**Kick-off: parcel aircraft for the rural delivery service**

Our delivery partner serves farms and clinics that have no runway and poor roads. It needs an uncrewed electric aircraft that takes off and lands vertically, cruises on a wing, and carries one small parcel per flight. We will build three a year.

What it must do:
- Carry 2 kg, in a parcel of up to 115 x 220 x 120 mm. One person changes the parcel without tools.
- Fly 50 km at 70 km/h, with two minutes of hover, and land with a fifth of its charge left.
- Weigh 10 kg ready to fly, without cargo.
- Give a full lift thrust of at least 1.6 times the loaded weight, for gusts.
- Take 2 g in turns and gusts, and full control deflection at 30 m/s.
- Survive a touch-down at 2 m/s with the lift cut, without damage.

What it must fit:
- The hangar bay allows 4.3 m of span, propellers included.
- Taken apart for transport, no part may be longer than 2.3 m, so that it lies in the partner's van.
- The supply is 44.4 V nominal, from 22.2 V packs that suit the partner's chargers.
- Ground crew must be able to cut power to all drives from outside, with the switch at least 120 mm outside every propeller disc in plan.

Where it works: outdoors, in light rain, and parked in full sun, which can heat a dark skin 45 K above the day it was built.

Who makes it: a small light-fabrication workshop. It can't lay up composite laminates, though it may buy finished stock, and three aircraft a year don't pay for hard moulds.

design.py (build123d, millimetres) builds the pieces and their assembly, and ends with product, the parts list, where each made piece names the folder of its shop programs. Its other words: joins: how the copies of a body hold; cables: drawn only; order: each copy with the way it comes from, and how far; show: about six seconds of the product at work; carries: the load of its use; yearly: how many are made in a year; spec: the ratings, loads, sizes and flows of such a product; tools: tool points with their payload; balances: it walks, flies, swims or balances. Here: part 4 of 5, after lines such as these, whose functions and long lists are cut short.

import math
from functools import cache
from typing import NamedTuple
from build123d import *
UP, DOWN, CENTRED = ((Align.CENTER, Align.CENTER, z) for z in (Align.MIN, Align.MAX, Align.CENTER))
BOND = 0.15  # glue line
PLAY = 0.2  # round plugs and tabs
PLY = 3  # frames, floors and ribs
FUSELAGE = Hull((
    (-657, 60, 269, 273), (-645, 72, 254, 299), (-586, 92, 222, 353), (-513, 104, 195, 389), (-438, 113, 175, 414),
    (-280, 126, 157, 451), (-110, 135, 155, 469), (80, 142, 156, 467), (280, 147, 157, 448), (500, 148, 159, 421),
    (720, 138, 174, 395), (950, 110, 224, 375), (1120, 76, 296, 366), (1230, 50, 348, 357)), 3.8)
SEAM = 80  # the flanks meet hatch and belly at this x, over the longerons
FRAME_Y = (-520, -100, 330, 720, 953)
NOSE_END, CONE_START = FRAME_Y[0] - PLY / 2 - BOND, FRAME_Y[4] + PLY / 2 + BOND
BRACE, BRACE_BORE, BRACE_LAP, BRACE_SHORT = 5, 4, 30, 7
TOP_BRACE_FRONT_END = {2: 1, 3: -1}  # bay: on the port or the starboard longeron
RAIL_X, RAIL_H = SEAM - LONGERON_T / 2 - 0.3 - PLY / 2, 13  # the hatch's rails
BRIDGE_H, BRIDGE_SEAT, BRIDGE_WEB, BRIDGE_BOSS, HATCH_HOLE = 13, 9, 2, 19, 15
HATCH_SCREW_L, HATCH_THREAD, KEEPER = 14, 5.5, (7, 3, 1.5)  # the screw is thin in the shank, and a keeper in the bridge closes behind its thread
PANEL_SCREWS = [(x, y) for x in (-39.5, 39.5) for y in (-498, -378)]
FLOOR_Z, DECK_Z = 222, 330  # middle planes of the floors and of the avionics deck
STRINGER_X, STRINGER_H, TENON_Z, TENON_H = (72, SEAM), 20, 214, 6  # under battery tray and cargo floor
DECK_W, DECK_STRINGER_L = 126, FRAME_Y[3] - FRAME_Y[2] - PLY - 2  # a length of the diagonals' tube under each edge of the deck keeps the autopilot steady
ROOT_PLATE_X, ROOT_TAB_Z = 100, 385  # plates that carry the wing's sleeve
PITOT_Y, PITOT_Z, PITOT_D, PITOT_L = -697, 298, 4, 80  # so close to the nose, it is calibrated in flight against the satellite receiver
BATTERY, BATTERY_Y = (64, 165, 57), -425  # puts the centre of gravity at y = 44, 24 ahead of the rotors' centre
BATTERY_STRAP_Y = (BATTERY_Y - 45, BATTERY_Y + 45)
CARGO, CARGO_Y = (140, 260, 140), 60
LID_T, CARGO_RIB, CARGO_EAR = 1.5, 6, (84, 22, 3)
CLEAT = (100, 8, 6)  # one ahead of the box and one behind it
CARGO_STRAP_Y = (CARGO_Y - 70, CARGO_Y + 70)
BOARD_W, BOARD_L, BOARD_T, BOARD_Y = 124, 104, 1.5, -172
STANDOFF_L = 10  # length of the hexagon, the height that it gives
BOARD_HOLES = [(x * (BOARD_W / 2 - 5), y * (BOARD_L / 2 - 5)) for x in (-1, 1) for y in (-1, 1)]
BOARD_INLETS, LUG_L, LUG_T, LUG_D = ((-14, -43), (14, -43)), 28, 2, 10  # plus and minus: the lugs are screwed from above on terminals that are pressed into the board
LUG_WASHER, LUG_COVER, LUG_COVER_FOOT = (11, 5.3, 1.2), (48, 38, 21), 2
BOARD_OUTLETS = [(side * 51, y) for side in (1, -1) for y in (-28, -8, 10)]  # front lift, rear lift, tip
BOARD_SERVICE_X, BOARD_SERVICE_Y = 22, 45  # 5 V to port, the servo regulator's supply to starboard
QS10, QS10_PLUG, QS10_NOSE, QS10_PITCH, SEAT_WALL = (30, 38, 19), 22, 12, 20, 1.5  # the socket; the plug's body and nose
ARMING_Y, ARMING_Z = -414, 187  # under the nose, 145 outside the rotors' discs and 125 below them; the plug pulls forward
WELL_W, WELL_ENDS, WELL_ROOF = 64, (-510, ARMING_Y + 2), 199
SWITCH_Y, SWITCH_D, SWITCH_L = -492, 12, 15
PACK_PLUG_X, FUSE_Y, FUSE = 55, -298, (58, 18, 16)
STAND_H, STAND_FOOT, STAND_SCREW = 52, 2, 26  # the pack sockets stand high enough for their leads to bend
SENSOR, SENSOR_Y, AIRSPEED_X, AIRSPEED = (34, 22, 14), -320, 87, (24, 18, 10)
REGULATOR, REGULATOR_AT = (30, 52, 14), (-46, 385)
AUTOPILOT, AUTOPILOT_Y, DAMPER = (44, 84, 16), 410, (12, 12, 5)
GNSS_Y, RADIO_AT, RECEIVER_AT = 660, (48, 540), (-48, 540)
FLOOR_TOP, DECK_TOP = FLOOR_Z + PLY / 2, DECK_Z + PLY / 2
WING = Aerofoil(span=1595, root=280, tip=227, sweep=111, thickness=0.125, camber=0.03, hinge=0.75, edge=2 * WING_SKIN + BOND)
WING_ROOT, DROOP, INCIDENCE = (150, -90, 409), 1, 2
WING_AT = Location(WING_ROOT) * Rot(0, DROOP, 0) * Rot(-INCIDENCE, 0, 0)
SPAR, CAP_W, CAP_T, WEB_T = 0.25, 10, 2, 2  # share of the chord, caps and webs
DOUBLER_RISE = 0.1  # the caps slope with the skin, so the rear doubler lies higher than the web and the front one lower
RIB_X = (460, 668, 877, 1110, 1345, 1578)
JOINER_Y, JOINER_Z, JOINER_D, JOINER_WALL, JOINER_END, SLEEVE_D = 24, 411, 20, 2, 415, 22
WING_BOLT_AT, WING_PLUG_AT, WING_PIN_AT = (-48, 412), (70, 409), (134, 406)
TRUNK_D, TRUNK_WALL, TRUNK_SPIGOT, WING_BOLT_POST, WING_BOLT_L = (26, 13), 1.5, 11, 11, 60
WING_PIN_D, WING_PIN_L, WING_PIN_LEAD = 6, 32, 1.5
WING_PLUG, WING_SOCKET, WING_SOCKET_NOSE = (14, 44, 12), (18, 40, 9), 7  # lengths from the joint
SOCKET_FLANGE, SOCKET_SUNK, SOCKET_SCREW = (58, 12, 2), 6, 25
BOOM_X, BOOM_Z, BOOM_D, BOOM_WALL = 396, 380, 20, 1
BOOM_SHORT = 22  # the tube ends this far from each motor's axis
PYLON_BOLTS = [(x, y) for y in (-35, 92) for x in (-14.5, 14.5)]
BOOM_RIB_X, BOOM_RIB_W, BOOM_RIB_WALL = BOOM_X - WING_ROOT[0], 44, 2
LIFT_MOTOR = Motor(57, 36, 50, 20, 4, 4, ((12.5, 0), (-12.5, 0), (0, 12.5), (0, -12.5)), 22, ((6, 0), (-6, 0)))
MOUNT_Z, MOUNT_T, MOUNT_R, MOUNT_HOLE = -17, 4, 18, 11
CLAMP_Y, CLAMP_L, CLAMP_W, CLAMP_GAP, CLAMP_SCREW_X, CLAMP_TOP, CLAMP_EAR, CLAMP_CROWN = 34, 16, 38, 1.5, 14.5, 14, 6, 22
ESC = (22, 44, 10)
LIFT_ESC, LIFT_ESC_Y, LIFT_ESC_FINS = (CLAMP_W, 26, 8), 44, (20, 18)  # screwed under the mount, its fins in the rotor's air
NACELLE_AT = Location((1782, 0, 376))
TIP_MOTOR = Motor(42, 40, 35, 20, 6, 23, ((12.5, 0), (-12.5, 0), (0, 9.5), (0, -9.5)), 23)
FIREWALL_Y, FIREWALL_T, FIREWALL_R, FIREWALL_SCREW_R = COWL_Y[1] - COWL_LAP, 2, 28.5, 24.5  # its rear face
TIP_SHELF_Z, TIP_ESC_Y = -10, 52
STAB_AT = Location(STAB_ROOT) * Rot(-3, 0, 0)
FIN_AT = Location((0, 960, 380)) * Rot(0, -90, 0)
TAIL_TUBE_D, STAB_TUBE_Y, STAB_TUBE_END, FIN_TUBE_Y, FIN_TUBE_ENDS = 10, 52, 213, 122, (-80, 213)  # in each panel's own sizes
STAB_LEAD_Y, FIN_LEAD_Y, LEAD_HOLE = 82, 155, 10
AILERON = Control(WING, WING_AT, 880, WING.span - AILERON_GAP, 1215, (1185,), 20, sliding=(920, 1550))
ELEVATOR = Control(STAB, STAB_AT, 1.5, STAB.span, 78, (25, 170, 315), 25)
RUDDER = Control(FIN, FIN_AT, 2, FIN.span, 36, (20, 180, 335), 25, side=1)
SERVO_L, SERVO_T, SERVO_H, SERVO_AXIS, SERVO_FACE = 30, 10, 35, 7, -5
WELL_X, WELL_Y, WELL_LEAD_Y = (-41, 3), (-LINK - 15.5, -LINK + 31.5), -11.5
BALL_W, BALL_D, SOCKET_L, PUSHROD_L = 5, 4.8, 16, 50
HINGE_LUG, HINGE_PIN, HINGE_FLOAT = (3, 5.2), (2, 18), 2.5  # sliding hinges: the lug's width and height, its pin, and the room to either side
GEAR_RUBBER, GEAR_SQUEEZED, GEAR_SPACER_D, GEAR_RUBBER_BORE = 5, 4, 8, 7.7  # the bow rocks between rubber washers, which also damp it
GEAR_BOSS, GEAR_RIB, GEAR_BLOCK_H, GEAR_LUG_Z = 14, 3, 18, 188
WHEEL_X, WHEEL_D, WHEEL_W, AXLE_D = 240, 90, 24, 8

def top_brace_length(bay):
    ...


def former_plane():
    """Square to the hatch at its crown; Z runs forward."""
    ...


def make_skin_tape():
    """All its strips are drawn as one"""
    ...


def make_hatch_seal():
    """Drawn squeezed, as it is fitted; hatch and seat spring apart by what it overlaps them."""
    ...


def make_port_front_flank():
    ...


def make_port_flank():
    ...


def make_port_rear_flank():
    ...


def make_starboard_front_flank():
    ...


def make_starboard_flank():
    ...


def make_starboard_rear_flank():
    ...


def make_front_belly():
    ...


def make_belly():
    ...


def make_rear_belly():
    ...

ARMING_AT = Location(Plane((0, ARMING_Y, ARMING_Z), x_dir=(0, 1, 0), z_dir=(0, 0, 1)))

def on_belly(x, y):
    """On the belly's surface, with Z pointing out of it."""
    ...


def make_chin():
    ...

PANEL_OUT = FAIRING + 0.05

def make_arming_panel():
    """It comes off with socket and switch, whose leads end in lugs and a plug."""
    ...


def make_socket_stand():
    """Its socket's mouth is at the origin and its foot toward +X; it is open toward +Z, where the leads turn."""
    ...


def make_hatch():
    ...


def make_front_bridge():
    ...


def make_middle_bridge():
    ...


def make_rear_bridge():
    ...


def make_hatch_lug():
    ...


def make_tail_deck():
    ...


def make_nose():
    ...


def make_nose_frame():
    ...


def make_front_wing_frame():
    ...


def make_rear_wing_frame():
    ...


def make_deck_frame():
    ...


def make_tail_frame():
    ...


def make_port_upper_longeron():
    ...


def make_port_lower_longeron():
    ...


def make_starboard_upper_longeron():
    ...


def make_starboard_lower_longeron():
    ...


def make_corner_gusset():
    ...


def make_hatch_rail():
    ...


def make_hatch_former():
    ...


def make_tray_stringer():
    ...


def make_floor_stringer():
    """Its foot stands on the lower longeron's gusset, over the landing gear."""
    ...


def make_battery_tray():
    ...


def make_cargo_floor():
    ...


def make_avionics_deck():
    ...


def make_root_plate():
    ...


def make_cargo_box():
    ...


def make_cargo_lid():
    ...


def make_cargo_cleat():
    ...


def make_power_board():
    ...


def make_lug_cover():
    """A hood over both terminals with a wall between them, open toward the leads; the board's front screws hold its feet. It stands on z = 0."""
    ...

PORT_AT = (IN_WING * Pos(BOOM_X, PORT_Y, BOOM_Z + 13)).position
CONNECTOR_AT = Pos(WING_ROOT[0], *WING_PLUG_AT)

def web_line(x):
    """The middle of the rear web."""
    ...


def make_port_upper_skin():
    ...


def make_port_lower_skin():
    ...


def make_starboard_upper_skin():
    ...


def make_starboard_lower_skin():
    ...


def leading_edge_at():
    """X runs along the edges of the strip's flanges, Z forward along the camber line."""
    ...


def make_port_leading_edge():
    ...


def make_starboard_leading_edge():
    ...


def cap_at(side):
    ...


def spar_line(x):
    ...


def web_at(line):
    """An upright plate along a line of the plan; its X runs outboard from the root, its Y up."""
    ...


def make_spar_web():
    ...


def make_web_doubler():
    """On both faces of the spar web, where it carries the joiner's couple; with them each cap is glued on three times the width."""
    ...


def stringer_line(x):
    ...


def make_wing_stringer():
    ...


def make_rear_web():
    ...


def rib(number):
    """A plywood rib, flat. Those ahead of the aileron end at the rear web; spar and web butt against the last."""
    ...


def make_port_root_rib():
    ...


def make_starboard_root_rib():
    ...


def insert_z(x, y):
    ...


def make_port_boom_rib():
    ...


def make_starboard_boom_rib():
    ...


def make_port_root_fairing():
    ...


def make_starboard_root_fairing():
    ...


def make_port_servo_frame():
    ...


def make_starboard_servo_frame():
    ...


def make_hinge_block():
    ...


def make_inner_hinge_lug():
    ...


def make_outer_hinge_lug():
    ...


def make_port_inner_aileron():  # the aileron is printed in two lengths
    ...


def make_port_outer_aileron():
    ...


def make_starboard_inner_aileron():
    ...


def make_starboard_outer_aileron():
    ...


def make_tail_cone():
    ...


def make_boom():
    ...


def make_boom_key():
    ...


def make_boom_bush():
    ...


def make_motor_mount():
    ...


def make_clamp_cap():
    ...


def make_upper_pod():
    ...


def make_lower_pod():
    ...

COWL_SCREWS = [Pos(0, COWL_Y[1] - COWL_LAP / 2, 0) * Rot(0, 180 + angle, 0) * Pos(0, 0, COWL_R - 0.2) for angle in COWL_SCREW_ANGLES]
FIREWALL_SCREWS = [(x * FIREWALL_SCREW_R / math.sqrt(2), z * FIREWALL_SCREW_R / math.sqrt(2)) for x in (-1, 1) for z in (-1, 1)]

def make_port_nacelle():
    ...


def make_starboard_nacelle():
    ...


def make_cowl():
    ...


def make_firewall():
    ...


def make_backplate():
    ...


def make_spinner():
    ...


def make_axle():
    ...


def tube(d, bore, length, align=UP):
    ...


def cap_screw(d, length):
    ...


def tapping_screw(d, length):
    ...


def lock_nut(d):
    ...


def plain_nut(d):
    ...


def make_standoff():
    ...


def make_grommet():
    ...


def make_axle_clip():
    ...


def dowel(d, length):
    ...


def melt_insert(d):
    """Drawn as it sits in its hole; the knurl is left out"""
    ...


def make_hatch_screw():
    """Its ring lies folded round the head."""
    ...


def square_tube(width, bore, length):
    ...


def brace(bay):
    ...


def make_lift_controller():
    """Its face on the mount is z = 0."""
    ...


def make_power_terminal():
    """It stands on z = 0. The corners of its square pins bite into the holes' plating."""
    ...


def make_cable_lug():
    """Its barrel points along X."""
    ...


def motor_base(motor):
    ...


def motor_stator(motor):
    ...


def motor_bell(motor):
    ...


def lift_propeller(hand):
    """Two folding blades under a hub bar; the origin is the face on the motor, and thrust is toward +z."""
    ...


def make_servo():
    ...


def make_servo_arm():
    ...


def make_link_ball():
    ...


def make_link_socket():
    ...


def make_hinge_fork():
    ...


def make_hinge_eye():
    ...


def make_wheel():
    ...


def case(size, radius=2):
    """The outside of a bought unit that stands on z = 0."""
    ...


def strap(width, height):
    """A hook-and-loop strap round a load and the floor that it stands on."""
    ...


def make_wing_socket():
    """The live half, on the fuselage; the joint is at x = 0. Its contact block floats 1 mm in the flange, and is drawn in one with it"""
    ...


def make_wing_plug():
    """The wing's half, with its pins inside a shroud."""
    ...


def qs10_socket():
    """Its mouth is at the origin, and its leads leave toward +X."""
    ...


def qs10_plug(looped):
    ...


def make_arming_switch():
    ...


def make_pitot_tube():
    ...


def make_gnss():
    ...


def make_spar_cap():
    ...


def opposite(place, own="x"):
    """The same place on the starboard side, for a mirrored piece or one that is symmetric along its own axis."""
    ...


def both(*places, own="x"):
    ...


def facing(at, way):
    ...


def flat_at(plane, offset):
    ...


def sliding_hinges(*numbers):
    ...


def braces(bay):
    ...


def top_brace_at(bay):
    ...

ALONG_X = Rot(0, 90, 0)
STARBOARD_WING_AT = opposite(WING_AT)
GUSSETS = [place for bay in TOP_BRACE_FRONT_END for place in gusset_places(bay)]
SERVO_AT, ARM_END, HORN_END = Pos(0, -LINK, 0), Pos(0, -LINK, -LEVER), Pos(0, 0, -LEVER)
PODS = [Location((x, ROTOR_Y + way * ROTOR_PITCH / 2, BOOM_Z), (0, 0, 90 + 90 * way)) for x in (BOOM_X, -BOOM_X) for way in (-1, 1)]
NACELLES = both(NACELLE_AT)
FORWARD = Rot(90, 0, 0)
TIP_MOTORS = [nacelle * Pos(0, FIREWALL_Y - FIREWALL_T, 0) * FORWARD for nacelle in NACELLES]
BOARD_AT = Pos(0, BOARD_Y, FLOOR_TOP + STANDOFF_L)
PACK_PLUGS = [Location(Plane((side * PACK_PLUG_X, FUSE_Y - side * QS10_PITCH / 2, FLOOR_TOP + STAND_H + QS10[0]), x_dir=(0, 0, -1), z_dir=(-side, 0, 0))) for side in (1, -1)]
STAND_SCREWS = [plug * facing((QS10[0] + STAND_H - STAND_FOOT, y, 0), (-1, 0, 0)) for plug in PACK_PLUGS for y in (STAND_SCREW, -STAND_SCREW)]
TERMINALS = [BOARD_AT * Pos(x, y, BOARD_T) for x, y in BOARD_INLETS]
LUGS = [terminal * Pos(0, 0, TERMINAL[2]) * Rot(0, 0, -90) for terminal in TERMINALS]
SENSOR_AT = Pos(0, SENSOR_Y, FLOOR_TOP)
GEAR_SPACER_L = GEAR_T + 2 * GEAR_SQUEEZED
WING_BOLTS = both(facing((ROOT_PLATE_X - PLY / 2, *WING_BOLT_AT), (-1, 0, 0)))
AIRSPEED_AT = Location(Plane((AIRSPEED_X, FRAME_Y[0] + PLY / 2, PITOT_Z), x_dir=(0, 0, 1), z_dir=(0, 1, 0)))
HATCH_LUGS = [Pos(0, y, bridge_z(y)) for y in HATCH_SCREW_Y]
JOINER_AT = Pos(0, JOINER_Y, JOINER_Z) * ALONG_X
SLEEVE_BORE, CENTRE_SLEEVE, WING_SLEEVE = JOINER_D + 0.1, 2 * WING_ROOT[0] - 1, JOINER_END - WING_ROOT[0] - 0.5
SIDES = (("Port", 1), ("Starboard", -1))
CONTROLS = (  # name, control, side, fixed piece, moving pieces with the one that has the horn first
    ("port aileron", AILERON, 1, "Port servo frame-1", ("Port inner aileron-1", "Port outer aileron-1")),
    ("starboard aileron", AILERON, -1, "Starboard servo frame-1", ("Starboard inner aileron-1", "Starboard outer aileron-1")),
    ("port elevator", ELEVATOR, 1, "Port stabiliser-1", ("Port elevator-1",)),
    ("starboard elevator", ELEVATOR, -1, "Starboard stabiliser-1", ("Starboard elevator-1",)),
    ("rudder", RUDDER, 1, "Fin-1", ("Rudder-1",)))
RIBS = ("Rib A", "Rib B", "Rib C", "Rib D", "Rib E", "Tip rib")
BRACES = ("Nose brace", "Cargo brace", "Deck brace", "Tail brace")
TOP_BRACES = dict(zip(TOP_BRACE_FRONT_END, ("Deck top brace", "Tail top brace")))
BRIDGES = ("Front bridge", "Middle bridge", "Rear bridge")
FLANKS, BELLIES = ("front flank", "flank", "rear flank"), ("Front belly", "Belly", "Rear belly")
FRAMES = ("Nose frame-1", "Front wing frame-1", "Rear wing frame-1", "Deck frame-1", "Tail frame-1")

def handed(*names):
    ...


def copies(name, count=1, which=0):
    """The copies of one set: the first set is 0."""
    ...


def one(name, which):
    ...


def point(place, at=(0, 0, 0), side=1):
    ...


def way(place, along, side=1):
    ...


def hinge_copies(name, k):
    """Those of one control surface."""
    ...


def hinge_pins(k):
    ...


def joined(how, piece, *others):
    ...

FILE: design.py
def joins():
    listed = [
        *joined("glue", "Battery tray-1", *FRAMES[:2], *copies("Tray stringer", 2), "Main fuse-1", "Current sensor-1"),
        *joined("glue", FRAMES[0], "Airspeed sensor-1"),
        *joined("glue", "Cargo floor-1", *FRAMES[1:3], *copies("Floor stringer", 2), *copies("Cargo cleat", 2)),
        *joined("glue", "Avionics deck-1", *FRAMES[2:4], *copies("Deck stringer", 2), *copies("Damper", 4),
                "Satellite receiver-1", "Telemetry radio-1", "Control receiver-1", "Servo regulator-1"),
        *joined("glue", "Autopilot-1", *copies("Damper", 4)),
        *joined("glue", "Skin tape-1", *FRAMES, *[f"{name}-1" for name in (*handed("upper longeron", "lower longeron", *FLANKS), *BELLIES, "Chin", "Tail deck")]),
        *joined("glue", "Hatch seal-1", FRAMES[0], FRAMES[3], *[f"{name}-1" for name in handed("upper longeron")]),
        *joined("glue", "Chin-1", FRAMES[0], "Front belly-1"),
        *joined("glue", "Arming panel-1", "Arming socket-1", "Arming switch-1"),
        *joined("glue", "Nose-1", FRAMES[0], "Pitot tube-1"),
        *joined("glue", "Tail deck-1", FRAMES[3]),
        *joined("glue", "Tail cone-1", FRAMES[4]),
        *joined("glue", "Skid tube-1", "Skid shoe-1", "Skid piston-1"),
        *joined("press", "Power board-1", *copies("Power terminal", 2)),
        *joined("glue", "Gear block-1", FRAMES[1]),
        *joined("press", "Gear block-1", *copies("Gear insert", 4)),
        *joined("rests", "Cargo lid-1", "Cargo box-1"),
        *joined("press", "Arming plug-1", "Arming socket-1"),
        *joined("glue", "Hatch-1", *copies("Hatch rail", 2)),
        *joined("glue", "Hatch former-1", "Hatch-1", *copies("Hatch rail", 2))]
    for k, (bay, name) in enumerate(TOP_BRACES.items()):
        for gusset, side in zip(copies("Corner gusset", 2, k), handed("upper longeron")[::TOP_BRACE_FRONT_END[bay]]):
            listed += joined("glue", gusset, f"{side}-1", f"{name}-1")
    for k, name in enumerate(BRIDGES):
        listed += [*joined("glue", f"{name}-1", "Hatch-1", *copies("Hatch rail", 2), one("Screw keeper", k)), *joined("glue", one("Hatch lug", k), FRAMES[k + 1]),
                   *joined("press", one("Hatch lug", k), one("Hatch insert", k))]
    for k, (side, _) in enumerate(SIDES):
        skins, webs = (f"{side} upper skin-1", f"{side} lower skin-1"), (one("Spar web", k), one("Rear web", k))
        ribs = [f"{side} root rib-1", f"{side} boom rib-1", *[one(name, k) for name in RIBS]]
        (lower_cap, upper_cap), upper, lower = copies("Spar cap", 2, k), f"{side} upper longeron-1", f"{side} lower longeron-1"
        listed += [
            *joined("glue", upper, *FRAMES, *[one(name, k) for name in BRACES], "Centre sleeve-1"),
            *joined("glue", lower, *FRAMES, *[one(name, k) for name in BRACES], "Gear block-1"),
            *joined("glue", one("Tray stringer", k), *FRAMES[:2]),
            *joined("glue", one("Floor stringer", k), *FRAMES[1:3], lower),
            *joined("glue", one("Root plate", k), *FRAMES[1:3], "Centre sleeve-1"),
            *joined("glue", f"{side} front flank-1", "Nose-1"),
            *joined("glue", f"{side} root fairing-1", f"{side} flank-1", "Centre sleeve-1", one("Root plate", k)),
            *joined("glue", one("Socket stand", k), one("Pack socket", k)),
            *joined("press", one("Pack plug", k), one("Pack socket", k)),
            *joined("tie", one("Battery strap", k), "Battery tray-1", *copies("Battery", 2)),
            *joined("tie", one("Cargo strap", k), "Cargo floor-1", "Cargo box-1"),
            *joined("glue", f"{side} leading edge-1", *skins, *ribs),
            *joined("glue", one("Wing stringer", k), *ribs[2:]),
            *joined("glue", skins[0], upper_cap, one("Wing stringer", k), webs[1], *ribs, f"{side} nacelle-1"),
            *joined("glue", skins[1], skins[0], lower_cap, webs[1], *ribs, f"{side} nacelle-1", f"{side} servo frame-1"),
            *joined("glue", webs[0], lower_cap, upper_cap, *ribs, *copies("Web doubler", 2, k)),
            *[join for doubler in copies("Web doubler", 2, k) for join in joined("glue", doubler, lower_cap, upper_cap)],
            *joined("glue", webs[1], ribs[0], ribs[-1], one("Hinge block", k), one("Inner hinge lug", k), one("Outer hinge lug", k)),
            *joined("glue", one("Wing sleeve", k), *ribs[:2]),
            *joined("glue", ribs[0], one("Incidence pin", k), one("Wing plug", k)),
            *joined("press", ribs[0], one("Root insert", k)),
            *joined("press", ribs[1], *copies("Boom insert", 4, k)),
            *joined("glue", f"{side} inner aileron-1", f"{side} outer aileron-1"),
            *joined("glue", f"{side} nacelle-1", ribs[-1], one("Tip controller", k)),
            *joined("glue", one("Boom", k), f"{side} pylon-1", one("Boom key", k), *copies("Boom bush", 2, k))]
    for k in range(len(PODS)):
        listed += joined("clamp", one("Boom", k // 2), one("Motor mount", k), one("Clamp cap", k))
    for k, (_, control, _, fixed, moving) in enumerate(CONTROLS):
        listed += joined("glue", one("Hinge block", k) if control is AILERON else fixed, *hinge_copies("Hinge fork", k))
        listed += joined("glue", moving[0], *hinge_copies("Hinge eye", k))
        listed += [[half, pin, "glue"] for half, pin in zip(moving, hinge_pins(k))]
    return listed


# ---------------------------------------------------------------- order of assembly

PORT, AFT, ABOVE = [1, 0, 0], [0, 1, 0], [0, 0, 1]
STARBOARD, AHEAD, BELOW = [-1, 0, 0], [0, -1, 0], [0, 0, -1]


def put(side, travel, *names):
    return {"put": list(names), "from": side, "travel": travel}


def group(name, first, *steps):
    return {"group": name, "steps": [{"put": [first]}, *steps]}


def control_steps(k):
    """Hinges, surface, servo and linkage."""
    name, control, side, _, moving = CONTROLS[k]
    link, aft = control.place * control.link_at(), way(control.place * control.hinge_at(control.horn), AFT, side)
    along, back, out = (way(link, own, side) for own in (PORT, STARBOARD, BELOW))
    ends = [put(way(link, own, side), 12, *[one(piece, 2 * k + end) for piece in pieces])
            for end, own in enumerate((AHEAD, AFT)) for pieces in (["Jam nut"], ["Link socket", "Link ball"])]
    halves = [group(name, moving[0], put(along, 15, moving[1]))] if len(moving) > 1 else []
    return [*[put(aft, 30, *pair) for pair in zip(hinge_copies("Hinge fork", k), hinge_copies("Hinge eye", k))], *[put(along, 15, pin) for pin in hinge_pins(k)],
            *halves, put(aft, 35, f"@{name}" if halves else moving[0]),
            put(out, 20, one("Servo", k), one("Servo arm", k)), put(out, 15, *copies("Servo screw", 2, k)),
            group(f"{name} link", one("Pushrod", k), *ends), put(along, 15, f"@{name} link"),
            put(along, 15, *copies("Link screw", 2, k)), put(back, 8, *copies("Link nut", 2, k))]


def wing_steps(k):
    side, sign = SIDES[k]
    (up, down, outboard), inboard = (way(WING_AT, own, sign) for own in (ABOVE, BELOW, PORT)), [-sign, 0, 0]
    lower_cap, upper_cap = copies("Spar cap", 2, k)
    return [
        group(f"{side} tip motor", one("Firewall", k), put(AFT, 10, one("Grommet", k)),
              put(AHEAD, 20, *[one(f"Tip motor {part}", k) for part in ("base", "stator", "bell")]), put(AFT, 15, *copies("Tip motor screw", 4, k))),
        group(f"{side} nacelle", f"{side} nacelle-1",
              put(AHEAD, 80, one("Tip controller", k)), put(AHEAD, 20, f"@{side} tip motor"), put(AHEAD, 70, *copies("Firewall screw", 4, k)), put(AHEAD, 80, one("Cowl", k)),
              *[put(way(place, ABOVE), 10, one("Cowl screw", 2 * k + n)) for n, place in enumerate(COWL_SCREWS)]),
        group(f"{side} boom rib", f"{side} boom rib-1", put(BELOW, 10, *copies("Boom insert", 4, k))),
        group(f"{side} root rib", f"{side} root rib-1", put(inboard, 12, one("Root insert", k)), put(inboard, 20, one("Wing plug", k), one("Incidence pin", k))),
        group(f"{side} wing", one("Spar web", k),
              put(up, 40, *copies("Web doubler", 2, k)), put(up, 50, *[one(name, k) for name in RIBS]), put(up, 50, f"@{side} boom rib"), put(up, 50, f"@{side} root rib"),
              put(down, 30, one("Rear web", k)), put(up, 30, one("Hinge block", k)),
              put(way(WING_AT * AILERON.hinge_at(AILERON.horn), AHEAD, sign), 20, one("Inner hinge lug", k), one("Outer hinge lug", k)),
              put(inboard, 290, one("Wing sleeve", k)), put(down, 20, lower_cap), put(up, 20, upper_cap, one("Wing stringer", k)), put(outboard, 30, f"@{side} nacelle"),
              put(way(WING_AT * leading_edge_at(), ABOVE, sign), 30, f"{side} leading edge-1"),
              group(f"{side} lower skin", f"{side} lower skin-1", put(up, 20, f"{side} servo frame-1")), put(down, 40, f"@{side} lower skin"),
              put(up, 40, f"{side} upper skin-1"), *control_steps(k))]


def boom_steps(k):
    side = SIDES[k][0]
    motors = [put(BELOW, 20, *[one(f"Lift motor {part}", pod) for part in ("base", "stator", "bell")]) for pod in (2 * k, 2 * k + 1)]
    return group(f"{side} boom", one("Boom", k),
                 put(AHEAD, 545, f"{side} pylon-1"), put(ABOVE, 15, one("Boom key", k)), put(AHEAD, 10, one("Boom bush", 2 * k)), put(AFT, 10, one("Boom bush", 2 * k + 1)),
                 put(BELOW, 20, *copies("Motor mount", 2, k)), put(ABOVE, 20, *copies("Clamp cap", 2, k)),
                 put(ABOVE, 25, *copies("Clamp screw", 4, k)), put(ABOVE, 10, *copies("Clocking screw", 2, k)), *motors, put(ABOVE, 35, *copies("Lift motor screw", 8, k)),
                 put(BELOW, 30, *copies("Lift controller", 2, k)), put(BELOW, 35, *copies("Controller screw", 4, k)))


def order():
    steps = [
        {"put": [FRAMES[1]]},
        group("tray", "Battery tray-1",
              put(BELOW, 10, *copies("Tray stringer", 2)), put(ABOVE, 15, *copies("Standoff", 4), *copies("Socket stand", 2), "Main fuse-1", "Current sensor-1"),
              put(ABOVE, 75, *copies("Stand screw", 4)), put(BELOW, 10, *copies("Standoff nut", 4), *copies("Stand nut", 4)), put(ABOVE, 25, *copies("Pack socket", 2))),
        group("floor", "Cargo floor-1", put(BELOW, 10, *copies("Floor stringer", 2)), put(ABOVE, 10, *copies("Cargo cleat", 2))),
        group("deck", "Avionics deck-1", put(BELOW, 10, *copies("Deck stringer", 2))),
        put(AHEAD, 20, "@tray"), put(AHEAD, 20, FRAMES[0]), put(AFT, 15, "Airspeed sensor-1"), put(AFT, 20, "@floor"), put(AFT, 20, *copies("Root plate", 2)),
        put(AFT, 20, FRAMES[2]), put(AFT, 20, "@deck"), put(AFT, 20, FRAMES[3]),
        put(AHEAD, 20, *copies("Hatch lug", 3)), put(ABOVE, 30, *copies("Hatch insert", 3)),
        put(ABOVE, 130, *[f"{name}-1" for name in handed("upper longeron")]), put(BELOW, 90, *[f"{name}-1" for name in handed("lower longeron")]), put(AFT, 20, FRAMES[4]),
        *[put([sign, 0, 0], 10, *[one(name, k) for name in BRACES]) for k, (_, sign) in enumerate(SIDES)],
        *[put(way(place, AFT), 10, one("Corner gusset", k)) for k, place in enumerate(GUSSETS)], put(ABOVE, 30, *[f"{name}-1" for name in TOP_BRACES.values()]),
        put(BELOW, 40, "Gear block-1"), put(BELOW, 12, *copies("Gear insert", 4)),
        {"put": ["Skin tape-1"], "in_place": "wound"}, put(ABOVE, 30, "Hatch seal-1"),
        put(BELOW, 50, "Chin-1"), *[put(BELOW, 90, f"{name}-1") for name in BELLIES[::-1]],
        put(AHEAD, 20, "Nose-1"), put(AHEAD, 60, "Pitot tube-1"),
        put(AFT, 20, "Tail cone-1"), put(ABOVE, 40, "Tail deck-1")]
    for k, (side, sign) in enumerate(SIDES):
        steps += [*[put([sign, 0, 0], 80, f"{side} {name}-1") for name in FLANKS[::-1]], put([sign, 0, 0], 50, f"{side} root fairing-1"),
                  put([sign, 0, 0], 25, one("Wing socket", k)), put([sign, 0, 0], 15, *copies("Socket screw", 2, k))]
    steps += [put(PORT, 320, "Centre sleeve-1"), put(BELOW, 15, *copies("Gear rubber", 4)), put(BELOW, 20, "Gear bow-1"), put(BELOW, 20, *copies("Gear spacer", 4)),
              put(BELOW, 15, *copies("Gear rubber", 4, 1)), put(BELOW, 10, *copies("Gear washer", 4)), put(BELOW, 25, *copies("Gear screw", 4)),
              group("skid leg", "Skid tube-1", put(ABOVE, 15, "Skid piston-1")),
              group("skid", "Skid barrel-1", put(ABOVE, 280, "@skid leg"), put(BELOW, 30, "Skid shoe-1"), put(ABOVE, 110, "Skid spring-1")),
              put(BELOW, 120, "@skid"), put(BELOW, 20, *copies("Skid screw", 2))]
    for k, (side, sign) in enumerate(SIDES):
        out, inside = [sign, 0, 0], [-sign, 0, 0]
        steps += [put(out, 20, one("Axle", k)), put(inside, 15, one("Axle nut", k)), put(out, 35, one("Wheel", k)), put(ABOVE, 15, one("Axle clip", k)),
                  put(ABOVE, 95, f"{side} wheel fairing-1"), put(inside, 20, *copies("Fairing screw", 2, k))]
    steps += [put(PORT, 400, "Stabiliser tube-1"), put(ABOVE, 100, "Fin tube-1")]
    for k, (_, control, side, fixed, _) in list(enumerate(CONTROLS))[2:]:
        steps += [group(fixed[:-2], fixed, *control_steps(k)), put(way(control.place, PORT, side), 240, f"@{fixed[:-2]}"),
                  put(way(control.place, (0, 0, control.side), side), 25, one("Tail screw", k - 2))]
    steps += [put(PORT, 600, "Wing joiner-1")]
    for k, (side, sign) in enumerate(SIDES):
        steps += [*wing_steps(k), put([sign, 0, 0], 290, f"@{side} wing"),
                  *[{"put": [one(name, k)], "path": [[-sign * 90, 0, 0], [0, 0, 100]]} for name in ("Wing washer", "Wing bolt")],
                  boom_steps(k), put(BELOW, 40, f"@{side} boom"), put(BELOW, 35, *copies("Pylon screw", 4, k))]
    return steps + [  # the wings' leads are drawn through the booms and plugged in before the pods are closed
        put(ABOVE, 50, *copies("Upper pod", 4)), put(BELOW, 65, *copies("Lower pod", 4)), put(BELOW, 45, *copies("Pod screw", 8)),
        # the sockets' leads are soldered on the bench and end in lugs, which are screwed on from above at fuse, current sensor and board
        group("panel", "Arming panel-1", put(AHEAD, 35, "Arming socket-1"), put(BELOW, 30, "Arming switch-1")), put(BELOW, 60, "@panel"),
        *[put(way(on_belly(x, y), ABOVE), 15, one("Panel screw", k)) for k, (x, y) in enumerate(PANEL_SCREWS)],
        group("board", "Power board-1", put(ABOVE, 15, *copies("Power terminal", 2))), put(ABOVE, 240, "@board"), put(ABOVE, 240, *copies("Board screw", 2)),
        *[put(ABOVE, 230, *copies(name, 2)) for name in ("Cable lug", "Lug washer", "Lug screw")], put(ABOVE, 240, "Lug cover-1"), put(ABOVE, 240, *copies("Cover screw", 2)),
        put(ABOVE, 140, *copies("Damper", 4), "Satellite receiver-1", "Telemetry radio-1", "Control receiver-1", "Servo regulator-1"), put(ABOVE, 130, "Autopilot-1"),
        put(BELOW, 15, *copies("Anticlockwise lift propeller", 2), *copies("Clockwise lift propeller", 2)), put(BELOW, 25, *copies("Propeller screw", 8)),
        put(AHEAD, 30, *copies("Backplate", 2)), put(AHEAD, 30, *[f"{name}-1" for name in handed("tip propeller")]), put(AHEAD, 15, *copies("Propeller washer", 2)),
        put(AHEAD, 15, *copies("Propeller nut", 2)), put(AHEAD, 35, *copies("Spinner", 2)), put(AHEAD, 60, *copies("Spinner screw", 4)),
        put(ABOVE, 240, "Battery-1"), put(ABOVE, 240, "Battery-2"), {"put": copies("Battery strap", 2), "in_place": "tied"}, put(ABOVE, 200, *copies("Pack plug", 2)),
        group("cargo", "Cargo box-1", put(ABOVE, 30, "Cargo lid-1")), {"put": ["@cargo"], "path": [[0, 0, CLEAT[2] + 2], [0, 112, 0], [0, 0, 260]]}, {"put": copies("Cargo strap", 2), "in_place": "tied"},
        group("hatch", "Hatch-1", put(BELOW, 60, *copies("Hatch rail", 2)), put(BELOW, 30, "Hatch former-1", *[f"{name}-1" for name in BRIDGES]), put(BELOW, 15, *copies("Screw keeper", 3))),
        {"put": ["@hatch"], "turn": {"at": [0, NOSE_END, round(FUSELAGE.size(NOSE_END)[2], 1)], "axis": PORT, "angle": 22}, "path": [[0, 8, 20], [0, 0, 120]]},
        put(ABOVE, 25, *copies("Hatch screw", 3)), {"put": ["Arming plug-1"], "path": [[0, -QS10_NOSE - 2, 0], [0, 0, -40]]}]


# ---------------------------------------------------------------- wiring
# The plugs at board, autopilot, arming switch, speed controllers and servos, the lugs at fuse and current sensor, and the ties along the looms are not drawn

RED, DARK, ORANGE, GREY = "red rubber", "black rubber", "orange rubber", "grey rubber"
MAIN_WIRE, LIFT_WIRE, TIP_WIRE, PHASE_WIRE, THIN_WIRE, LOOM, HOSE = 8, 3.5, 3, 2.4, 1.2, 4, 3
LOOM_X, OUTER_LOOM_X = 77, 94  # the leads pass the cargo box here, inside and outside the diagonals
AUTOPILOT_FRONT, AUTOPILOT_REAR, AUTOPILOT_Z = AUTOPILOT_Y - AUTOPILOT[1] / 2, AUTOPILOT_Y + AUTOPILOT[1] / 2, DECK_TOP + DAMPER[2] + AUTOPILOT[2] / 2


def lead(d, finish, corners, shift=(0, 0, 0), side=1):
    """A cable along straight runs, bent round each corner; shift moves it aside within its bundle."""
    corners = [Vector(side * x, y, z) for x, y, z in (Vector(corner) + Vector(shift) for corner in corners)]
    runs = [(b - a).normalized() for a, b in zip(corners, corners[1:])]
    shift = Vector(side * shift[0], *shift[1:])
    stations = [(corners[0] - runs[0] * shift.dot(runs[0]), runs[0])]
    for corner, before, after in zip(corners[1:], runs, runs[1:]):
        reach = max(3.1 * d * math.tan(math.radians(before.get_angle(after)) / 2), d)
        stations += [(corner - before * reach, before), (corner + after * reach, after)]
    stations.append((corners[-1] - runs[-1] * shift.dot(runs[-1]), runs[-1]))
    return {"d": d, "finish": finish, "through": [["airframe", [round(v, 2) for v in at], [round(v, 4) for v in run]] for at, run in stations]}


def supply(d, corners, side=1, signal=True):
    """Plus and minus side by side, with a signal wire."""
    apart = 0.4 * d
    aside = apart + math.sqrt(((d + THIN_WIRE) / 2) ** 2 - apart**2)
    wires = [(d, RED, (apart, apart, apart)), (d, DARK, (-apart, -apart, -apart))] + [(THIN_WIRE, ORANGE, (aside, -aside, 0))] * signal
    return [lead(size, finish, corners, shift, side) for size, finish, shift in wires]


def on(place, *corners):
    return [point(place, corner) for corner in corners]


def into_servo(control):
    return on(control.place * control.link_at() * SERVO_AT, (WELL_X[0] - 12, WELL_LEAD_Y, 1.5), (WELL_X[0] + 9, WELL_LEAD_Y, 1.5), (WELL_X[0] + 9, -SERVO_AXIS, 1.5))


def wing_cables(side):
    plug, port = CONNECTOR_AT, WING_AT * Pos(BOOM_RIB_X, PORT_AT.Y, WING.point(BOOM_RIB_X, WING.share(BOOM_RIB_X, PORT_AT.Y)).Z)
    lanes, rear, tip = (-15, -6, 3, 12), -WING_SOCKET[0], (0, TIP_ESC_Y + ESC[1] / 2, TIP_SHELF_Z + ESC[2] / 2)
    from_root = lambda lane, y, x: on(plug, (WING_PLUG[0] + PLAY, lane, 0), (40, lane, 0)) + on(port, (-45, y, 0), (x, y, 0))
    cables = []
    for n, (d, (x, y)) in enumerate(zip((LIFT_WIRE, LIFT_WIRE, TIP_WIRE), BOARD_OUTLETS)):  # board to wing socket
        (_, lane_y, lane_z), run_z = point(plug, (-50, lanes[n], 0)), 318 - 14 * n
        corners = [(x, BOARD_Y + y, FLOOR_TOP + STANDOFF_L + BOARD_T), (x, BOARD_Y + y, run_z), (LOOM_X, -125, run_z), (LOOM_X, lane_y, run_z), (LOOM_X, lane_y, lane_z)]
        cables += supply(d, corners + on(plug, (rear, lanes[n], 0)), side, signal=False)
    _, lane_y, lane_z = point(plug, (-50, lanes[3], 0))
    corners = [(16, AUTOPILOT_FRONT, AUTOPILOT_Z), (16, 352, AUTOPILOT_Z + 6), (LOOM_X, 340, 356), (LOOM_X, lane_y, 356), (LOOM_X, lane_y, lane_z)]
    cables.append(lead(LOOM, GREY, corners + on(plug, (rear, lanes[3], 0)), side=side))
    for pod, lane, y in zip(PODS, lanes, (-12, -2)):  # wing plug to lift controller, and on to the motor
        drop = from_root(lane, y, 0)
        esc_y, esc_z, over = LIFT_ESC_Y + LIFT_ESC[1] / 2, MOUNT_Z - LIFT_ESC[2] / 2, CLAMP_TOP + 5
        to_controller = lambda x: [(x, esc_y + 13, over), (x, esc_y + 13, esc_z), (x, esc_y, esc_z)]
        cables += supply(LIFT_WIRE, drop + [(BOOM_X, drop[-1][1], BOOM_Z - 3)] + on(pod, (0, BOOM_SHORT - 4, -3), (5, -3, -4), (5, -3, over), *to_controller(15)), side)
        cables += [lead(PHASE_WIRE, DARK, on(pod, *to_controller(x - 12)[::-1], (x - 2.6, -LIFT_MOTOR.leads, over), (x, -LIFT_MOTOR.leads, MOUNT_Z)), side=side) for x in (0, -2.6, -5.2)]
    along = lambda share, *stations: on(WING_AT, *[WING.point(x, share) for x in stations])
    end = along(0.355, RIB_X[0] - 20, BOOM_RIB_X + NACELLE_AT.position.X - BOOM_X)
    cables += supply(TIP_WIRE, from_root(lanes[2], 7, 40) + end + on(NACELLE_AT, (0, tip[1] + 8, tip[2]), tip), side)
    for x in (-2.6, 0, 2.6):
        corners = [(x, TIP_ESC_Y - ESC[1] / 2, tip[2]), (x, 22.5, tip[2]), (x, 18, TIP_MOTOR.leads), (x, FIREWALL_Y - FIREWALL_T - 1.2, TIP_MOTOR.leads)]
        cables.append(lead(PHASE_WIRE, DARK, on(NACELLE_AT, *corners), side=side))
    return cables + supply(THIN_WIRE, from_root(lanes[3], 15, 40) + along(0.42, RIB_X[0] - 20, RIB_X[3] + 15) + into_servo(AILERON), side)


def fuselage_cables():
    pack_rear, pack_z, board_z = BATTERY_Y + BATTERY[1] / 2, FLOOR_TOP + BATTERY[2], FLOOR_TOP + STANDOFF_L + BOARD_T
    pin, socket_z, fuse_z, socket_y = QS10_PITCH / 2, FLOOR_TOP + STAND_H, FLOOR_TOP + FUSE[2] / 2, ARMING_Y + QS10[0]
    plug_z, (plus, minus) = socket_z + QS10[0] + QS10_PLUG, (point(lug, (LUG_L, 0, LUG_D / 2)) for lug in LUGS)
    plus_y, minus_y, sensor_z = FUSE_Y - QS10_PITCH, FUSE_Y + QS10_PITCH, FLOOR_TOP + SENSOR[2] / 2
    sensor_front = SENSOR_Y - SENSOR[1] / 2
    sensor_side, sensor_rear = point(AIRSPEED_AT, (0, -AIRSPEED[1] / 2, AIRSPEED[2] / 2)), point(AIRSPEED_AT, (0, 0, AIRSPEED[2]))
    service_y, switch_z, under_tray = BOARD_Y + BOARD_SERVICE_Y, WELL_ROOF + SWITCH_L - 4, 193
    (regulator_x, regulator_y), regulator_z = REGULATOR_AT, DECK_TOP + REGULATOR[2] / 2
    past_cargo = lambda side, z: [(side * OUTER_LOOM_X, -115, z), (side * OUTER_LOOM_X, 290, z), (side * 60, 305, z + 85)]
    aft = lambda side, z, x: [*past_cargo(side, z), (x, 345, AUTOPILOT_Z + z - 270), (x, AUTOPILOT_FRONT, AUTOPILOT_Z + (z - 270) / 2)]
    cables = []
    for side in (1, -1):  # each pack to its plug, and the two in series through the fuse
        for finish, start, y in ((RED, (side * 32, pack_rear - 22), -pin), (DARK, (side * 14, pack_rear - 10), pin)):
            end = (side * PACK_PLUG_X, FUSE_Y - side * pin + y)
            cables.append(lead(MAIN_WIRE, finish, [(*start, pack_z), (*start, plug_z + 26), (*end, plug_z + 26), (*end, plug_z)]))
        cables.append(lead(MAIN_WIRE, RED, [(PACK_PLUG_X, FUSE_Y, socket_z), (PACK_PLUG_X, FUSE_Y, fuse_z), (FUSE[0] / 2, FUSE_Y, fuse_z)], side=side))
    cables += [
        lead(MAIN_WIRE, RED, [(PACK_PLUG_X, plus_y, socket_z), (PACK_PLUG_X, plus_y, sensor_z), (SENSOR[0] / 2, plus_y, sensor_z)]),
        lead(MAIN_WIRE, RED, [(-SENSOR[0] / 2, SENSOR_Y, sensor_z), (-42, SENSOR_Y, sensor_z), (-42, SENSOR_Y - 6, ARMING_Z - 7), (-pin, socket_y + 18, ARMING_Z), (-pin, socket_y, ARMING_Z)]),
        lead(MAIN_WIRE, RED, [(pin, socket_y, ARMING_Z), (pin, socket_y + 40, ARMING_Z), (plus[0], plus[1] - 26, ARMING_Z), (plus[0], plus[1] - 26, plus[2]), plus]),
        lead(MAIN_WIRE, DARK, [(-PACK_PLUG_X, minus_y, socket_z), (-PACK_PLUG_X, minus_y, minus[2]), (minus[0], minus_y, minus[2]), minus]),  # its loop lets the lug swing aside
        *supply(THIN_WIRE, [(BOARD_SERVICE_X, service_y, board_z), (BOARD_SERVICE_X, service_y, 266), *aft(1, 266, 8)]),  # 5 V and the pack's voltage
        *supply(PHASE_WIRE, [(-BOARD_SERVICE_X, service_y, board_z), (-BOARD_SERVICE_X, service_y, 274), *past_cargo(-1, 274), (regulator_x, 335, regulator_z + 14),
                             (regulator_x, 350, regulator_z), (regulator_x, regulator_y - REGULATOR[1] / 2, regulator_z)], signal=False),
        *supply(TIP_WIRE, [(regulator_x, regulator_y + REGULATOR[1] / 2, regulator_z), (regulator_x, AUTOPILOT_Y + 14, regulator_z + 2),
                           (-AUTOPILOT[0] / 2, AUTOPILOT_Y + 14, AUTOPILOT_Z)], signal=False),  # 7.4 V for the servos
        *supply(THIN_WIRE, [(0, sensor_front, sensor_z), (0, sensor_front - 6, sensor_z), (-70, sensor_front - 6, sensor_z + 10), (-OUTER_LOOM_X, -270, 266), *aft(-1, 266, -3)]),
        *supply(THIN_WIRE, [(-SWITCH_D / 2, SWITCH_Y, switch_z), (-50, SWITCH_Y, switch_z), (-62, -400, switch_z), (-62, -365, under_tray), (-OUTER_LOOM_X, -345, under_tray),
                            (-OUTER_LOOM_X, -300, 282), *aft(-1, 282, -12)]),
        *supply(THIN_WIRE, [sensor_rear, (OUTER_LOOM_X, -470, PITOT_Z), (OUTER_LOOM_X, -300, 274), *aft(1, 274, 3)]),
        *[lead(HOSE, "clear", [(0, PITOT_Y + PITOT_L, PITOT_Z), (0, -595, PITOT_Z), (62, -545, PITOT_Z), (62, sensor_side[1], PITOT_Z), sensor_side], (0, 0, side * HOSE / 2))
          for side in (1, -1)],  # total and static pressure
        *supply(THIN_WIRE, [(0, AUTOPILOT_REAR, AUTOPILOT_Z - 4), (0, GNSS_Y - 25, DECK_TOP + 6)])]
    for (x, y), length, side in ((RADIO_AT, 53, 1), (RECEIVER_AT, 40, -1)):
        cables += supply(THIN_WIRE, [(side * AUTOPILOT[0] / 2, AUTOPILOT_REAR - 12, AUTOPILOT_Z), (x, AUTOPILOT_REAR - 12, AUTOPILOT_Z), (x, y - length / 2, DECK_TOP + 5)])
    to_tail = lambda x: [(x, AUTOPILOT_REAR, AUTOPILOT_Z + 4), (x, GNSS_Y + 70, AUTOPILOT_Z + 6), (x + 10, CONE_START + 30, 338)]
    for _, side in SIDES:
        root = on(STAB_AT, (-55, STAB_TUBE_Y, -14), (-35, STAB_LEAD_Y, -1), (6, STAB_LEAD_Y, 0))
        cables += supply(THIN_WIRE, to_tail(16) + root + into_servo(ELEVATOR), side)
    round_bay = on(FIN_AT * RUDDER.link_at() * SERVO_AT, (10, -26, 1.5), (WELL_X[0] - 12, -26, 1.5))
    return cables + supply(THIN_WIRE, to_tail(8) + on(FIN_AT, (-40, FIN_TUBE_Y, -14), (-35, FIN_LEAD_Y - 2, 0), (6, FIN_LEAD_Y - 2, 0)) + round_bay + into_servo(RUDDER))


if __name__ == "__main__":
    hatch_rail, root_plate, stand, cleat, diagonals = make_hatch_rail(), make_root_plate(), make_socket_stand(), make_cargo_cleat(), [brace(bay) for bay in range(len(BRACES))]
    tray_stringer, floor_stringer, hatch_lug, doubler = make_tray_stringer(), make_floor_stringer(), make_hatch_lug(), make_web_doubler()
    corner_gusset, deck_stringer = make_corner_gusset(), square_tube(BRACE, BRACE_BORE, DECK_STRINGER_L)
    spar_web, rear_web, spar_cap, wing_stringer, hinge_block = make_spar_web(), make_rear_web(), make_spar_cap(), make_wing_stringer(), make_hinge_block()
    inner_lug, outer_lug, hinge_pin, boom_key, boom_bush = make_inner_hinge_lug(), make_outer_hinge_lug(), dowel(*HINGE_PIN), make_boom_key(), make_boom_bush()
    ribs = [[place * piece for place in both(WING_AT * flat_at(Plane.YZ, x), own="z")] for x, piece in zip(RIB_X, map(rib, range(len(RIB_X))))]
    boom, mount, clamp_cap, upper_pod, lower_pod = make_boom(), make_motor_mount(), make_clamp_cap(), make_upper_pod(), make_lower_pod()
    cowl, firewall, grommet, backplate, spinner, axle = make_cowl(), make_firewall(), make_grommet(), make_backplate(), make_spinner(), make_axle()
    lift_base, lift_stator, lift_bell = motor_base(LIFT_MOTOR), motor_stator(LIFT_MOTOR), motor_bell(LIFT_MOTOR)
    tip_base, tip_stator, tip_bell = motor_base(TIP_MOTOR), motor_stator(TIP_MOTOR), motor_bell(TIP_MOTOR)
    left_turning, right_turning = lift_propeller(1), lift_propeller(-1)
    servo, servo_arm, ball, socket, fork, eye = make_servo(), make_servo_arm(), make_link_ball(), make_link_socket(), make_hinge_fork(), make_hinge_eye()
    wheel, clip, tip_controller, lift_controller, battery, damper = make_wheel(), make_axle_clip(), case(ESC), make_lift_controller(), case(BATTERY, 4), case(DAMPER, 1)

    battery_strap, cargo_strap, wing_plug, wing_socket = strap(2 * BATTERY[0], BATTERY[2]), strap(CARGO[0], CARGO[2]), make_wing_plug(), make_wing_socket()
    m2x12, (m3x6, m3x8, m3x10, m3x12, m3x14, m3x16) = cap_screw(2, 12), (cap_screw(3, length) for length in (6, 8, 10, 12, 14, 16))
    m4x20, m5x10, wing_bolt, hatch_screw, keeper = cap_screw(4, 20), cap_screw(5, 10), cap_screw(5, WING_BOLT_L), make_hatch_screw(), tube(*KEEPER, DOWN)
    jam_nut, m2_nut, m3_nut, m6_nut, axle_nut = plain_nut(2), lock_nut(2), plain_nut(3), lock_nut(6), lock_nut(AXLE_D)
    m4_washer, m5_washer, m6_washer, lug_washer, terminal = tube(12, 4.3, 1), tube(10, 5.3, 1), tube(12, 6.4, 1.6), tube(*LUG_WASHER), make_power_terminal()
    gear_rubber, gear_spacer = tube(GEAR_BOSS, GEAR_RUBBER_BORE, GEAR_RUBBER, CENTRED), tube(GEAR_SPACER_D, 4.3, GEAR_SPACER_L)
    small_tapping, short_tapping, middle_tapping, long_tapping = tapping_screw(2.2, 6.5), tapping_screw(2.9, 9.5), tapping_screw(2.9, 13), tapping_screw(2.9, 16)
    m3_insert, m4_insert, m5_insert = tube(4, 3, 6, DOWN), melt_insert(4), melt_insert(5)
    power_socket, pack_plug, cable_lug, standoff, set_screw = qs10_socket(), qs10_plug(False), make_cable_lug(), make_standoff(), tube(3, 0, 6, DOWN)
    wing_sleeve, wing_pin, pushrod = tube(SLEEVE_D, SLEEVE_BORE, WING_SLEEVE), dowel(WING_PIN_D, WING_PIN_L), tube(2, 0, PUSHROD_L, DOWN)
    assembly = Compound(children=[
        flat_at(Plane.XZ, -FRAME_Y[0]) * make_nose_frame(),  # Nose frame-1
        flat_at(Plane.XZ, -FRAME_Y[1]) * make_front_wing_frame(),  # Front wing frame-1
        flat_at(Plane.XZ, -FRAME_Y[2]) * make_rear_wing_frame(),  # Rear wing frame-1
        flat_at(Plane.XZ, -FRAME_Y[3]) * make_deck_frame(),  # Deck frame-1
        flat_at(Plane.XZ, -FRAME_Y[4]) * make_tail_frame(),  # Tail frame-1
        flat_at(Plane.YZ, SEAM) * make_port_upper_longeron(),  # Port upper longeron-1
        flat_at(Plane.YZ, SEAM) * make_port_lower_longeron(),  # Port lower longeron-1
        flat_at(Plane.YZ, -SEAM) * make_starboard_upper_longeron(),  # Starboard upper longeron-1
        flat_at(Plane.YZ, -SEAM) * make_starboard_lower_longeron(),  # Starboard lower longeron-1
        *[place * diagonals[0] for place in braces(0)],  # Nose brace
        *[place * diagonals[1] for place in braces(1)],  # Cargo brace
        *[place * diagonals[2] for place in braces(2)],  # Deck brace
        *[place * diagonals[3] for place in braces(3)],  # Tail brace
        top_brace_at(2) * square_tube(BRACE, BRACE_BORE, top_brace_length(2)),  # Deck top brace-1
        top_brace_at(3) * square_tube(BRACE, BRACE_BORE, top_brace_length(3)),  # Tail top brace-1
        *[place * corner_gusset for place in GUSSETS],  # Corner gusset
        *[flat_at(Plane.YZ, x) * root_plate for x in (ROOT_PLATE_X, -ROOT_PLATE_X)],  # Root plate
        Pos(0, 0, FLOOR_Z) * make_battery_tray(),  # Battery tray-1
        Pos(0, 0, FLOOR_Z) * make_cargo_floor(),  # Cargo floor-1
        *[flat_at(Plane.YZ, side * STRINGER_X[0]) * tray_stringer for side in (1, -1)],  # Tray stringer
        *[flat_at(Plane.YZ, side * STRINGER_X[1]) * floor_stringer for side in (1, -1)],  # Floor stringer
        Pos(0, 0, DECK_Z) * make_avionics_deck(),  # Avionics deck-1
        *[Pos(side * (DECK_W - BRACE) / 2, sum(FRAME_Y[2:4]) / 2, DECK_Z - PLY / 2 - BOND - BRACE / 2) * FORWARD * deck_stringer for side in (1, -1)],  # Deck stringer
        Location() * make_skin_tape(),  # Skin tape-1
        Location() * make_hatch_seal(),  # Hatch seal-1
        Location() * make_port_front_flank(),  # Port front flank-1
        Location() * make_port_flank(),  # Port flank-1
        Location() * make_port_rear_flank(),  # Port rear flank-1
        Location() * make_starboard_front_flank(),  # Starboard front flank-1
        Location() * make_starboard_flank(),  # Starboard flank-1
        Location() * make_starboard_rear_flank(),  # Starboard rear flank-1
        Location() * make_chin(),  # Chin-1
        Location() * make_arming_panel(),  # Arming panel-1
        *[on_belly(x, y) * Pos(0, 0, PANEL_OUT) * short_tapping for x, y in PANEL_SCREWS],  # Panel screw
        Location() * make_front_belly(),  # Front belly-1
        Location() * make_belly(),  # Belly-1
        Location() * make_rear_belly(),  # Rear belly-1
        Location() * make_nose(),  # Nose-1
        Location() * make_tail_deck(),  # Tail deck-1
        Location() * make_tail_cone(),  # Tail cone-1
        Location() * make_hatch(),  # Hatch-1
        *[flat_at(Plane.YZ, x) * hatch_rail for x in (RAIL_X, -RAIL_X)],  # Hatch rail
        former_plane().location * make_hatch_former(),  # Hatch former-1
        Location() * make_front_bridge(),  # Front bridge-1
        Location() * make_middle_bridge(),  # Middle bridge-1
        Location() * make_rear_bridge(),  # Rear bridge-1
        *[place * hatch_lug for place in HATCH_LUGS],  # Hatch lug
        *[place * m4_insert for place in HATCH_LUGS],  # Hatch insert
        *[place * Pos(0, 0, BRIDGE_SEAT) * hatch_screw for place in HATCH_LUGS],  # Hatch screw
        *[place * Pos(0, 0, BRIDGE_SEAT - BRIDGE_WEB) * keeper for place in HATCH_LUGS],  # Screw keeper
        Pos(0, PITOT_Y, PITOT_Z) * Rot(-90, 0, 0) * make_pitot_tube(),  # Pitot tube-1
        WING_AT * make_port_root_fairing(),  # Port root fairing-1
        STARBOARD_WING_AT * make_starboard_root_fairing(),  # Starboard root fairing-1
        JOINER_AT * tube(SLEEVE_D, SLEEVE_BORE, CENTRE_SLEEVE, CENTRED),  # Centre sleeve-1
        JOINER_AT * tube(JOINER_D, JOINER_D - 2 * JOINER_WALL, 2 * JOINER_END - 1, CENTRED),  # Wing joiner-1
        *[place * wing_socket for place in both(CONNECTOR_AT, own="z")],  # Wing socket
        *[place * small_tapping for place in both(*[CONNECTOR_AT * facing((SOCKET_FLANGE[2] - SOCKET_SUNK, y, 0), PORT) for y in (SOCKET_SCREW, -SOCKET_SCREW)])],  # Socket screw
        *[place * m5_washer for place in WING_BOLTS],  # Wing washer
        *[place * Pos(0, 0, 1) * wing_bolt for place in WING_BOLTS],  # Wing bolt

        BOARD_AT * make_power_board(),  # Power board-1
        *[BOARD_AT * Pos(x, y, -STANDOFF_L) * standoff for x, y in BOARD_HOLES],  # Standoff
        *[BOARD_AT * Pos(x, y, BOARD_T) * m3x6 for x, y in BOARD_HOLES if y > 0],  # Board screw
        BOARD_AT * Pos(0, 0, BOARD_T) * make_lug_cover(),  # Lug cover-1
        *[BOARD_AT * Pos(x, y, BOARD_T + LUG_COVER_FOOT) * m3x8 for x, y in BOARD_HOLES if y < 0],  # Cover screw
        *[BOARD_AT * facing((x, y, -STANDOFF_L - PLY), (0, 0, -1)) * m3_nut for x, y in BOARD_HOLES],  # Standoff nut
        *[place * cable_lug for place in LUGS],  # Cable lug
        *[place * terminal for place in TERMINALS],  # Power terminal
        *[place * Pos(0, 0, LUG_T) * lug_washer for place in LUGS],  # Lug washer
        *[place * Pos(0, 0, LUG_T + LUG_WASHER[2]) * m5x10 for place in LUGS],  # Lug screw
        *[Pos(side * BATTERY[0] / 2, BATTERY_Y, FLOOR_TOP) * battery for side in (1, -1)],  # Battery
        *[Pos(0, y, FLOOR_TOP) * battery_strap for y in BATTERY_STRAP_Y],  # Battery strap
        *[place * stand for place in PACK_PLUGS],  # Socket stand
        *[place * m3x10 for place in STAND_SCREWS],  # Stand screw
        *[place * facing((0, 0, -STAND_FOOT - PLY), BELOW) * m3_nut for place in STAND_SCREWS],  # Stand nut
        *[place * power_socket for place in PACK_PLUGS],  # Pack socket
        *[place * pack_plug for place in PACK_PLUGS],  # Pack plug
        Pos(0, FUSE_Y, FLOOR_TOP) * case(FUSE),  # Main fuse-1
        ARMING_AT * power_socket,  # Arming socket-1
        ARMING_AT * qs10_plug(True),  # Arming plug-1
        Pos(0, SWITCH_Y, WELL_ROOF) * make_arming_switch(),  # Arming switch-1
        SENSOR_AT * case(SENSOR),  # Current sensor-1
        AIRSPEED_AT * case(AIRSPEED),  # Airspeed sensor-1
        Pos(0, CARGO_Y, FLOOR_TOP) * make_cargo_box(),  # Cargo box-1
        Pos(0, CARGO_Y, FLOOR_TOP + CARGO[2] - LID_T) * make_cargo_lid(),  # Cargo lid-1
        *[Pos(0, CARGO_Y + side * ((CARGO[1] + CLEAT[1]) / 2 + 0.5), FLOOR_TOP) * cleat for side in (-1, 1)],  # Cargo cleat
        *[Pos(0, y, FLOOR_TOP) * cargo_strap for y in CARGO_STRAP_Y],  # Cargo strap
        *[Pos(0, AUTOPILOT_Y, DECK_TOP) * place * damper for place in GridLocations(30, 68, 2, 2)],  # Damper
        Pos(0, AUTOPILOT_Y, DECK_TOP + DAMPER[2]) * case(AUTOPILOT, 4),  # Autopilot-1
        Pos(0, GNSS_Y, DECK_TOP) * make_gnss(),  # Satellite receiver-1
        Pos(*RADIO_AT, DECK_TOP) * case((28, 53, 11)),  # Telemetry radio-1
        Pos(*RECEIVER_AT, DECK_TOP) * case((20, 40, 9)),  # Control receiver-1
        Pos(*REGULATOR_AT, DECK_TOP) * case(REGULATOR),  # Servo regulator-1

        WING_AT * make_port_upper_skin(),  # Port upper skin-1
        WING_AT * make_port_lower_skin(),  # Port lower skin-1
        STARBOARD_WING_AT * make_starboard_upper_skin(),  # Starboard upper skin-1
        STARBOARD_WING_AT * make_starboard_lower_skin(),  # Starboard lower skin-1
        WING_AT * leading_edge_at() * make_port_leading_edge(),  # Port leading edge-1
        opposite(WING_AT * leading_edge_at()) * make_starboard_leading_edge(),  # Starboard leading edge-1
        *[place * spar_cap for place in both(WING_AT * cap_at(-1), WING_AT * cap_at(1))],  # Spar cap
        *[place * spar_web for place in both(WING_AT * web_at(spar_line), own="z")],  # Spar web
        *[place * doubler for place in both(*[WING_AT * web_at(spar_line) * Pos(0, -side * DOUBLER_RISE, side * (WEB_T + 0.1)) for side in (1, -1)], own="z")],  # Web doubler
        *[place * rear_web for place in both(WING_AT * web_at(web_line), own="z")],  # Rear web
        *[place * wing_stringer for place in both(WING_AT * web_at(stringer_line), own="z")],  # Wing stringer
        *ribs[0],  # Rib A
        *ribs[1],  # Rib B
        *ribs[2],  # Rib C
        *ribs[3],  # Rib D
        *ribs[4],  # Rib E
        *ribs[5],  # Tip rib
        WING_AT * make_port_root_rib(),  # Port root rib-1
        STARBOARD_WING_AT * make_starboard_root_rib(),  # Starboard root rib-1
        WING_AT * make_port_boom_rib(),  # Port boom rib-1
        STARBOARD_WING_AT * make_starboard_boom_rib(),  # Starboard boom rib-1
        *[place * wing_sleeve for place in both(JOINER_AT * Pos(0, 0, JOINER_END - WING_SLEEVE))],  # Wing sleeve
        *[place * wing_pin for place in both(Pos(WING_ROOT[0] - WING_PIN_L / 2, *WING_PIN_AT) * ALONG_X)],  # Incidence pin
        *[place * wing_plug for place in both(CONNECTOR_AT * Pos(PLAY, 0, 0), own="z")],  # Wing plug
        *[place * m5_insert for place in both(facing((WING_ROOT[0] + PLAY, *WING_BOLT_AT), STARBOARD))],  # Root insert
        *[place * m3_insert for place in both(*[facing((BOOM_X + x, y, insert_z(x, y)), (0, 0, -1)) for x, y in PYLON_BOLTS])],  # Boom insert
        WING_AT * AILERON.link_at() * make_port_servo_frame(),  # Port servo frame-1
        opposite(WING_AT * AILERON.link_at()) * make_starboard_servo_frame(),  # Starboard servo frame-1
        *[place * hinge_block for place in both(*[WING_AT * AILERON.hinge_at(x) * Pos(0, -WING.nose(x) - 1.3 - WEB_T, 0) for x in AILERON.hinges])],  # Hinge block
        *[place * inner_lug for place in sliding_hinges(0)],  # Inner hinge lug
        *[place * outer_lug for place in sliding_hinges(1)],  # Outer hinge lug
        *[place * Pos(-HINGE_PIN[1] / 2, 0, 0) * ALONG_X * hinge_pin for place in sliding_hinges(0, 1)],  # Hinge pin
        WING_AT * make_port_inner_aileron(),  # Port inner aileron-1
        WING_AT * make_port_outer_aileron(),  # Port outer aileron-1
        STARBOARD_WING_AT * make_starboard_inner_aileron(),  # Starboard inner aileron-1
        STARBOARD_WING_AT * make_starboard_outer_aileron(),  # Starboard outer aileron-1

        NACELLES[0] * make_port_nacelle(),  # Port nacelle-1
        NACELLES[1] * make_starboard_nacelle(),  # Starboard nacelle-1
        *[nacelle * cowl for nacelle in NACELLES],  # Cowl
        *[nacelle * place * small_tapping for nacelle in NACELLES for place in COWL_SCREWS],  # Cowl screw
        *[nacelle * Pos(0, TIP_ESC_Y, TIP_SHELF_Z) * tip_controller for nacelle in NACELLES],  # Tip controller
        *[motor * Pos(0, 0, -FIREWALL_T / 2) * firewall for motor in TIP_MOTORS],  # Firewall
        *[motor * Pos(0, TIP_MOTOR.leads, -FIREWALL_T / 2) * grommet for motor in TIP_MOTORS],  # Grommet
        *[motor * Pos(x, y, 0) * short_tapping for motor in TIP_MOTORS for x, y in FIREWALL_SCREWS],  # Firewall screw
        *[motor * tip_base for motor in TIP_MOTORS],  # Tip motor base
        *[motor * tip_stator for motor in TIP_MOTORS],  # Tip motor stator
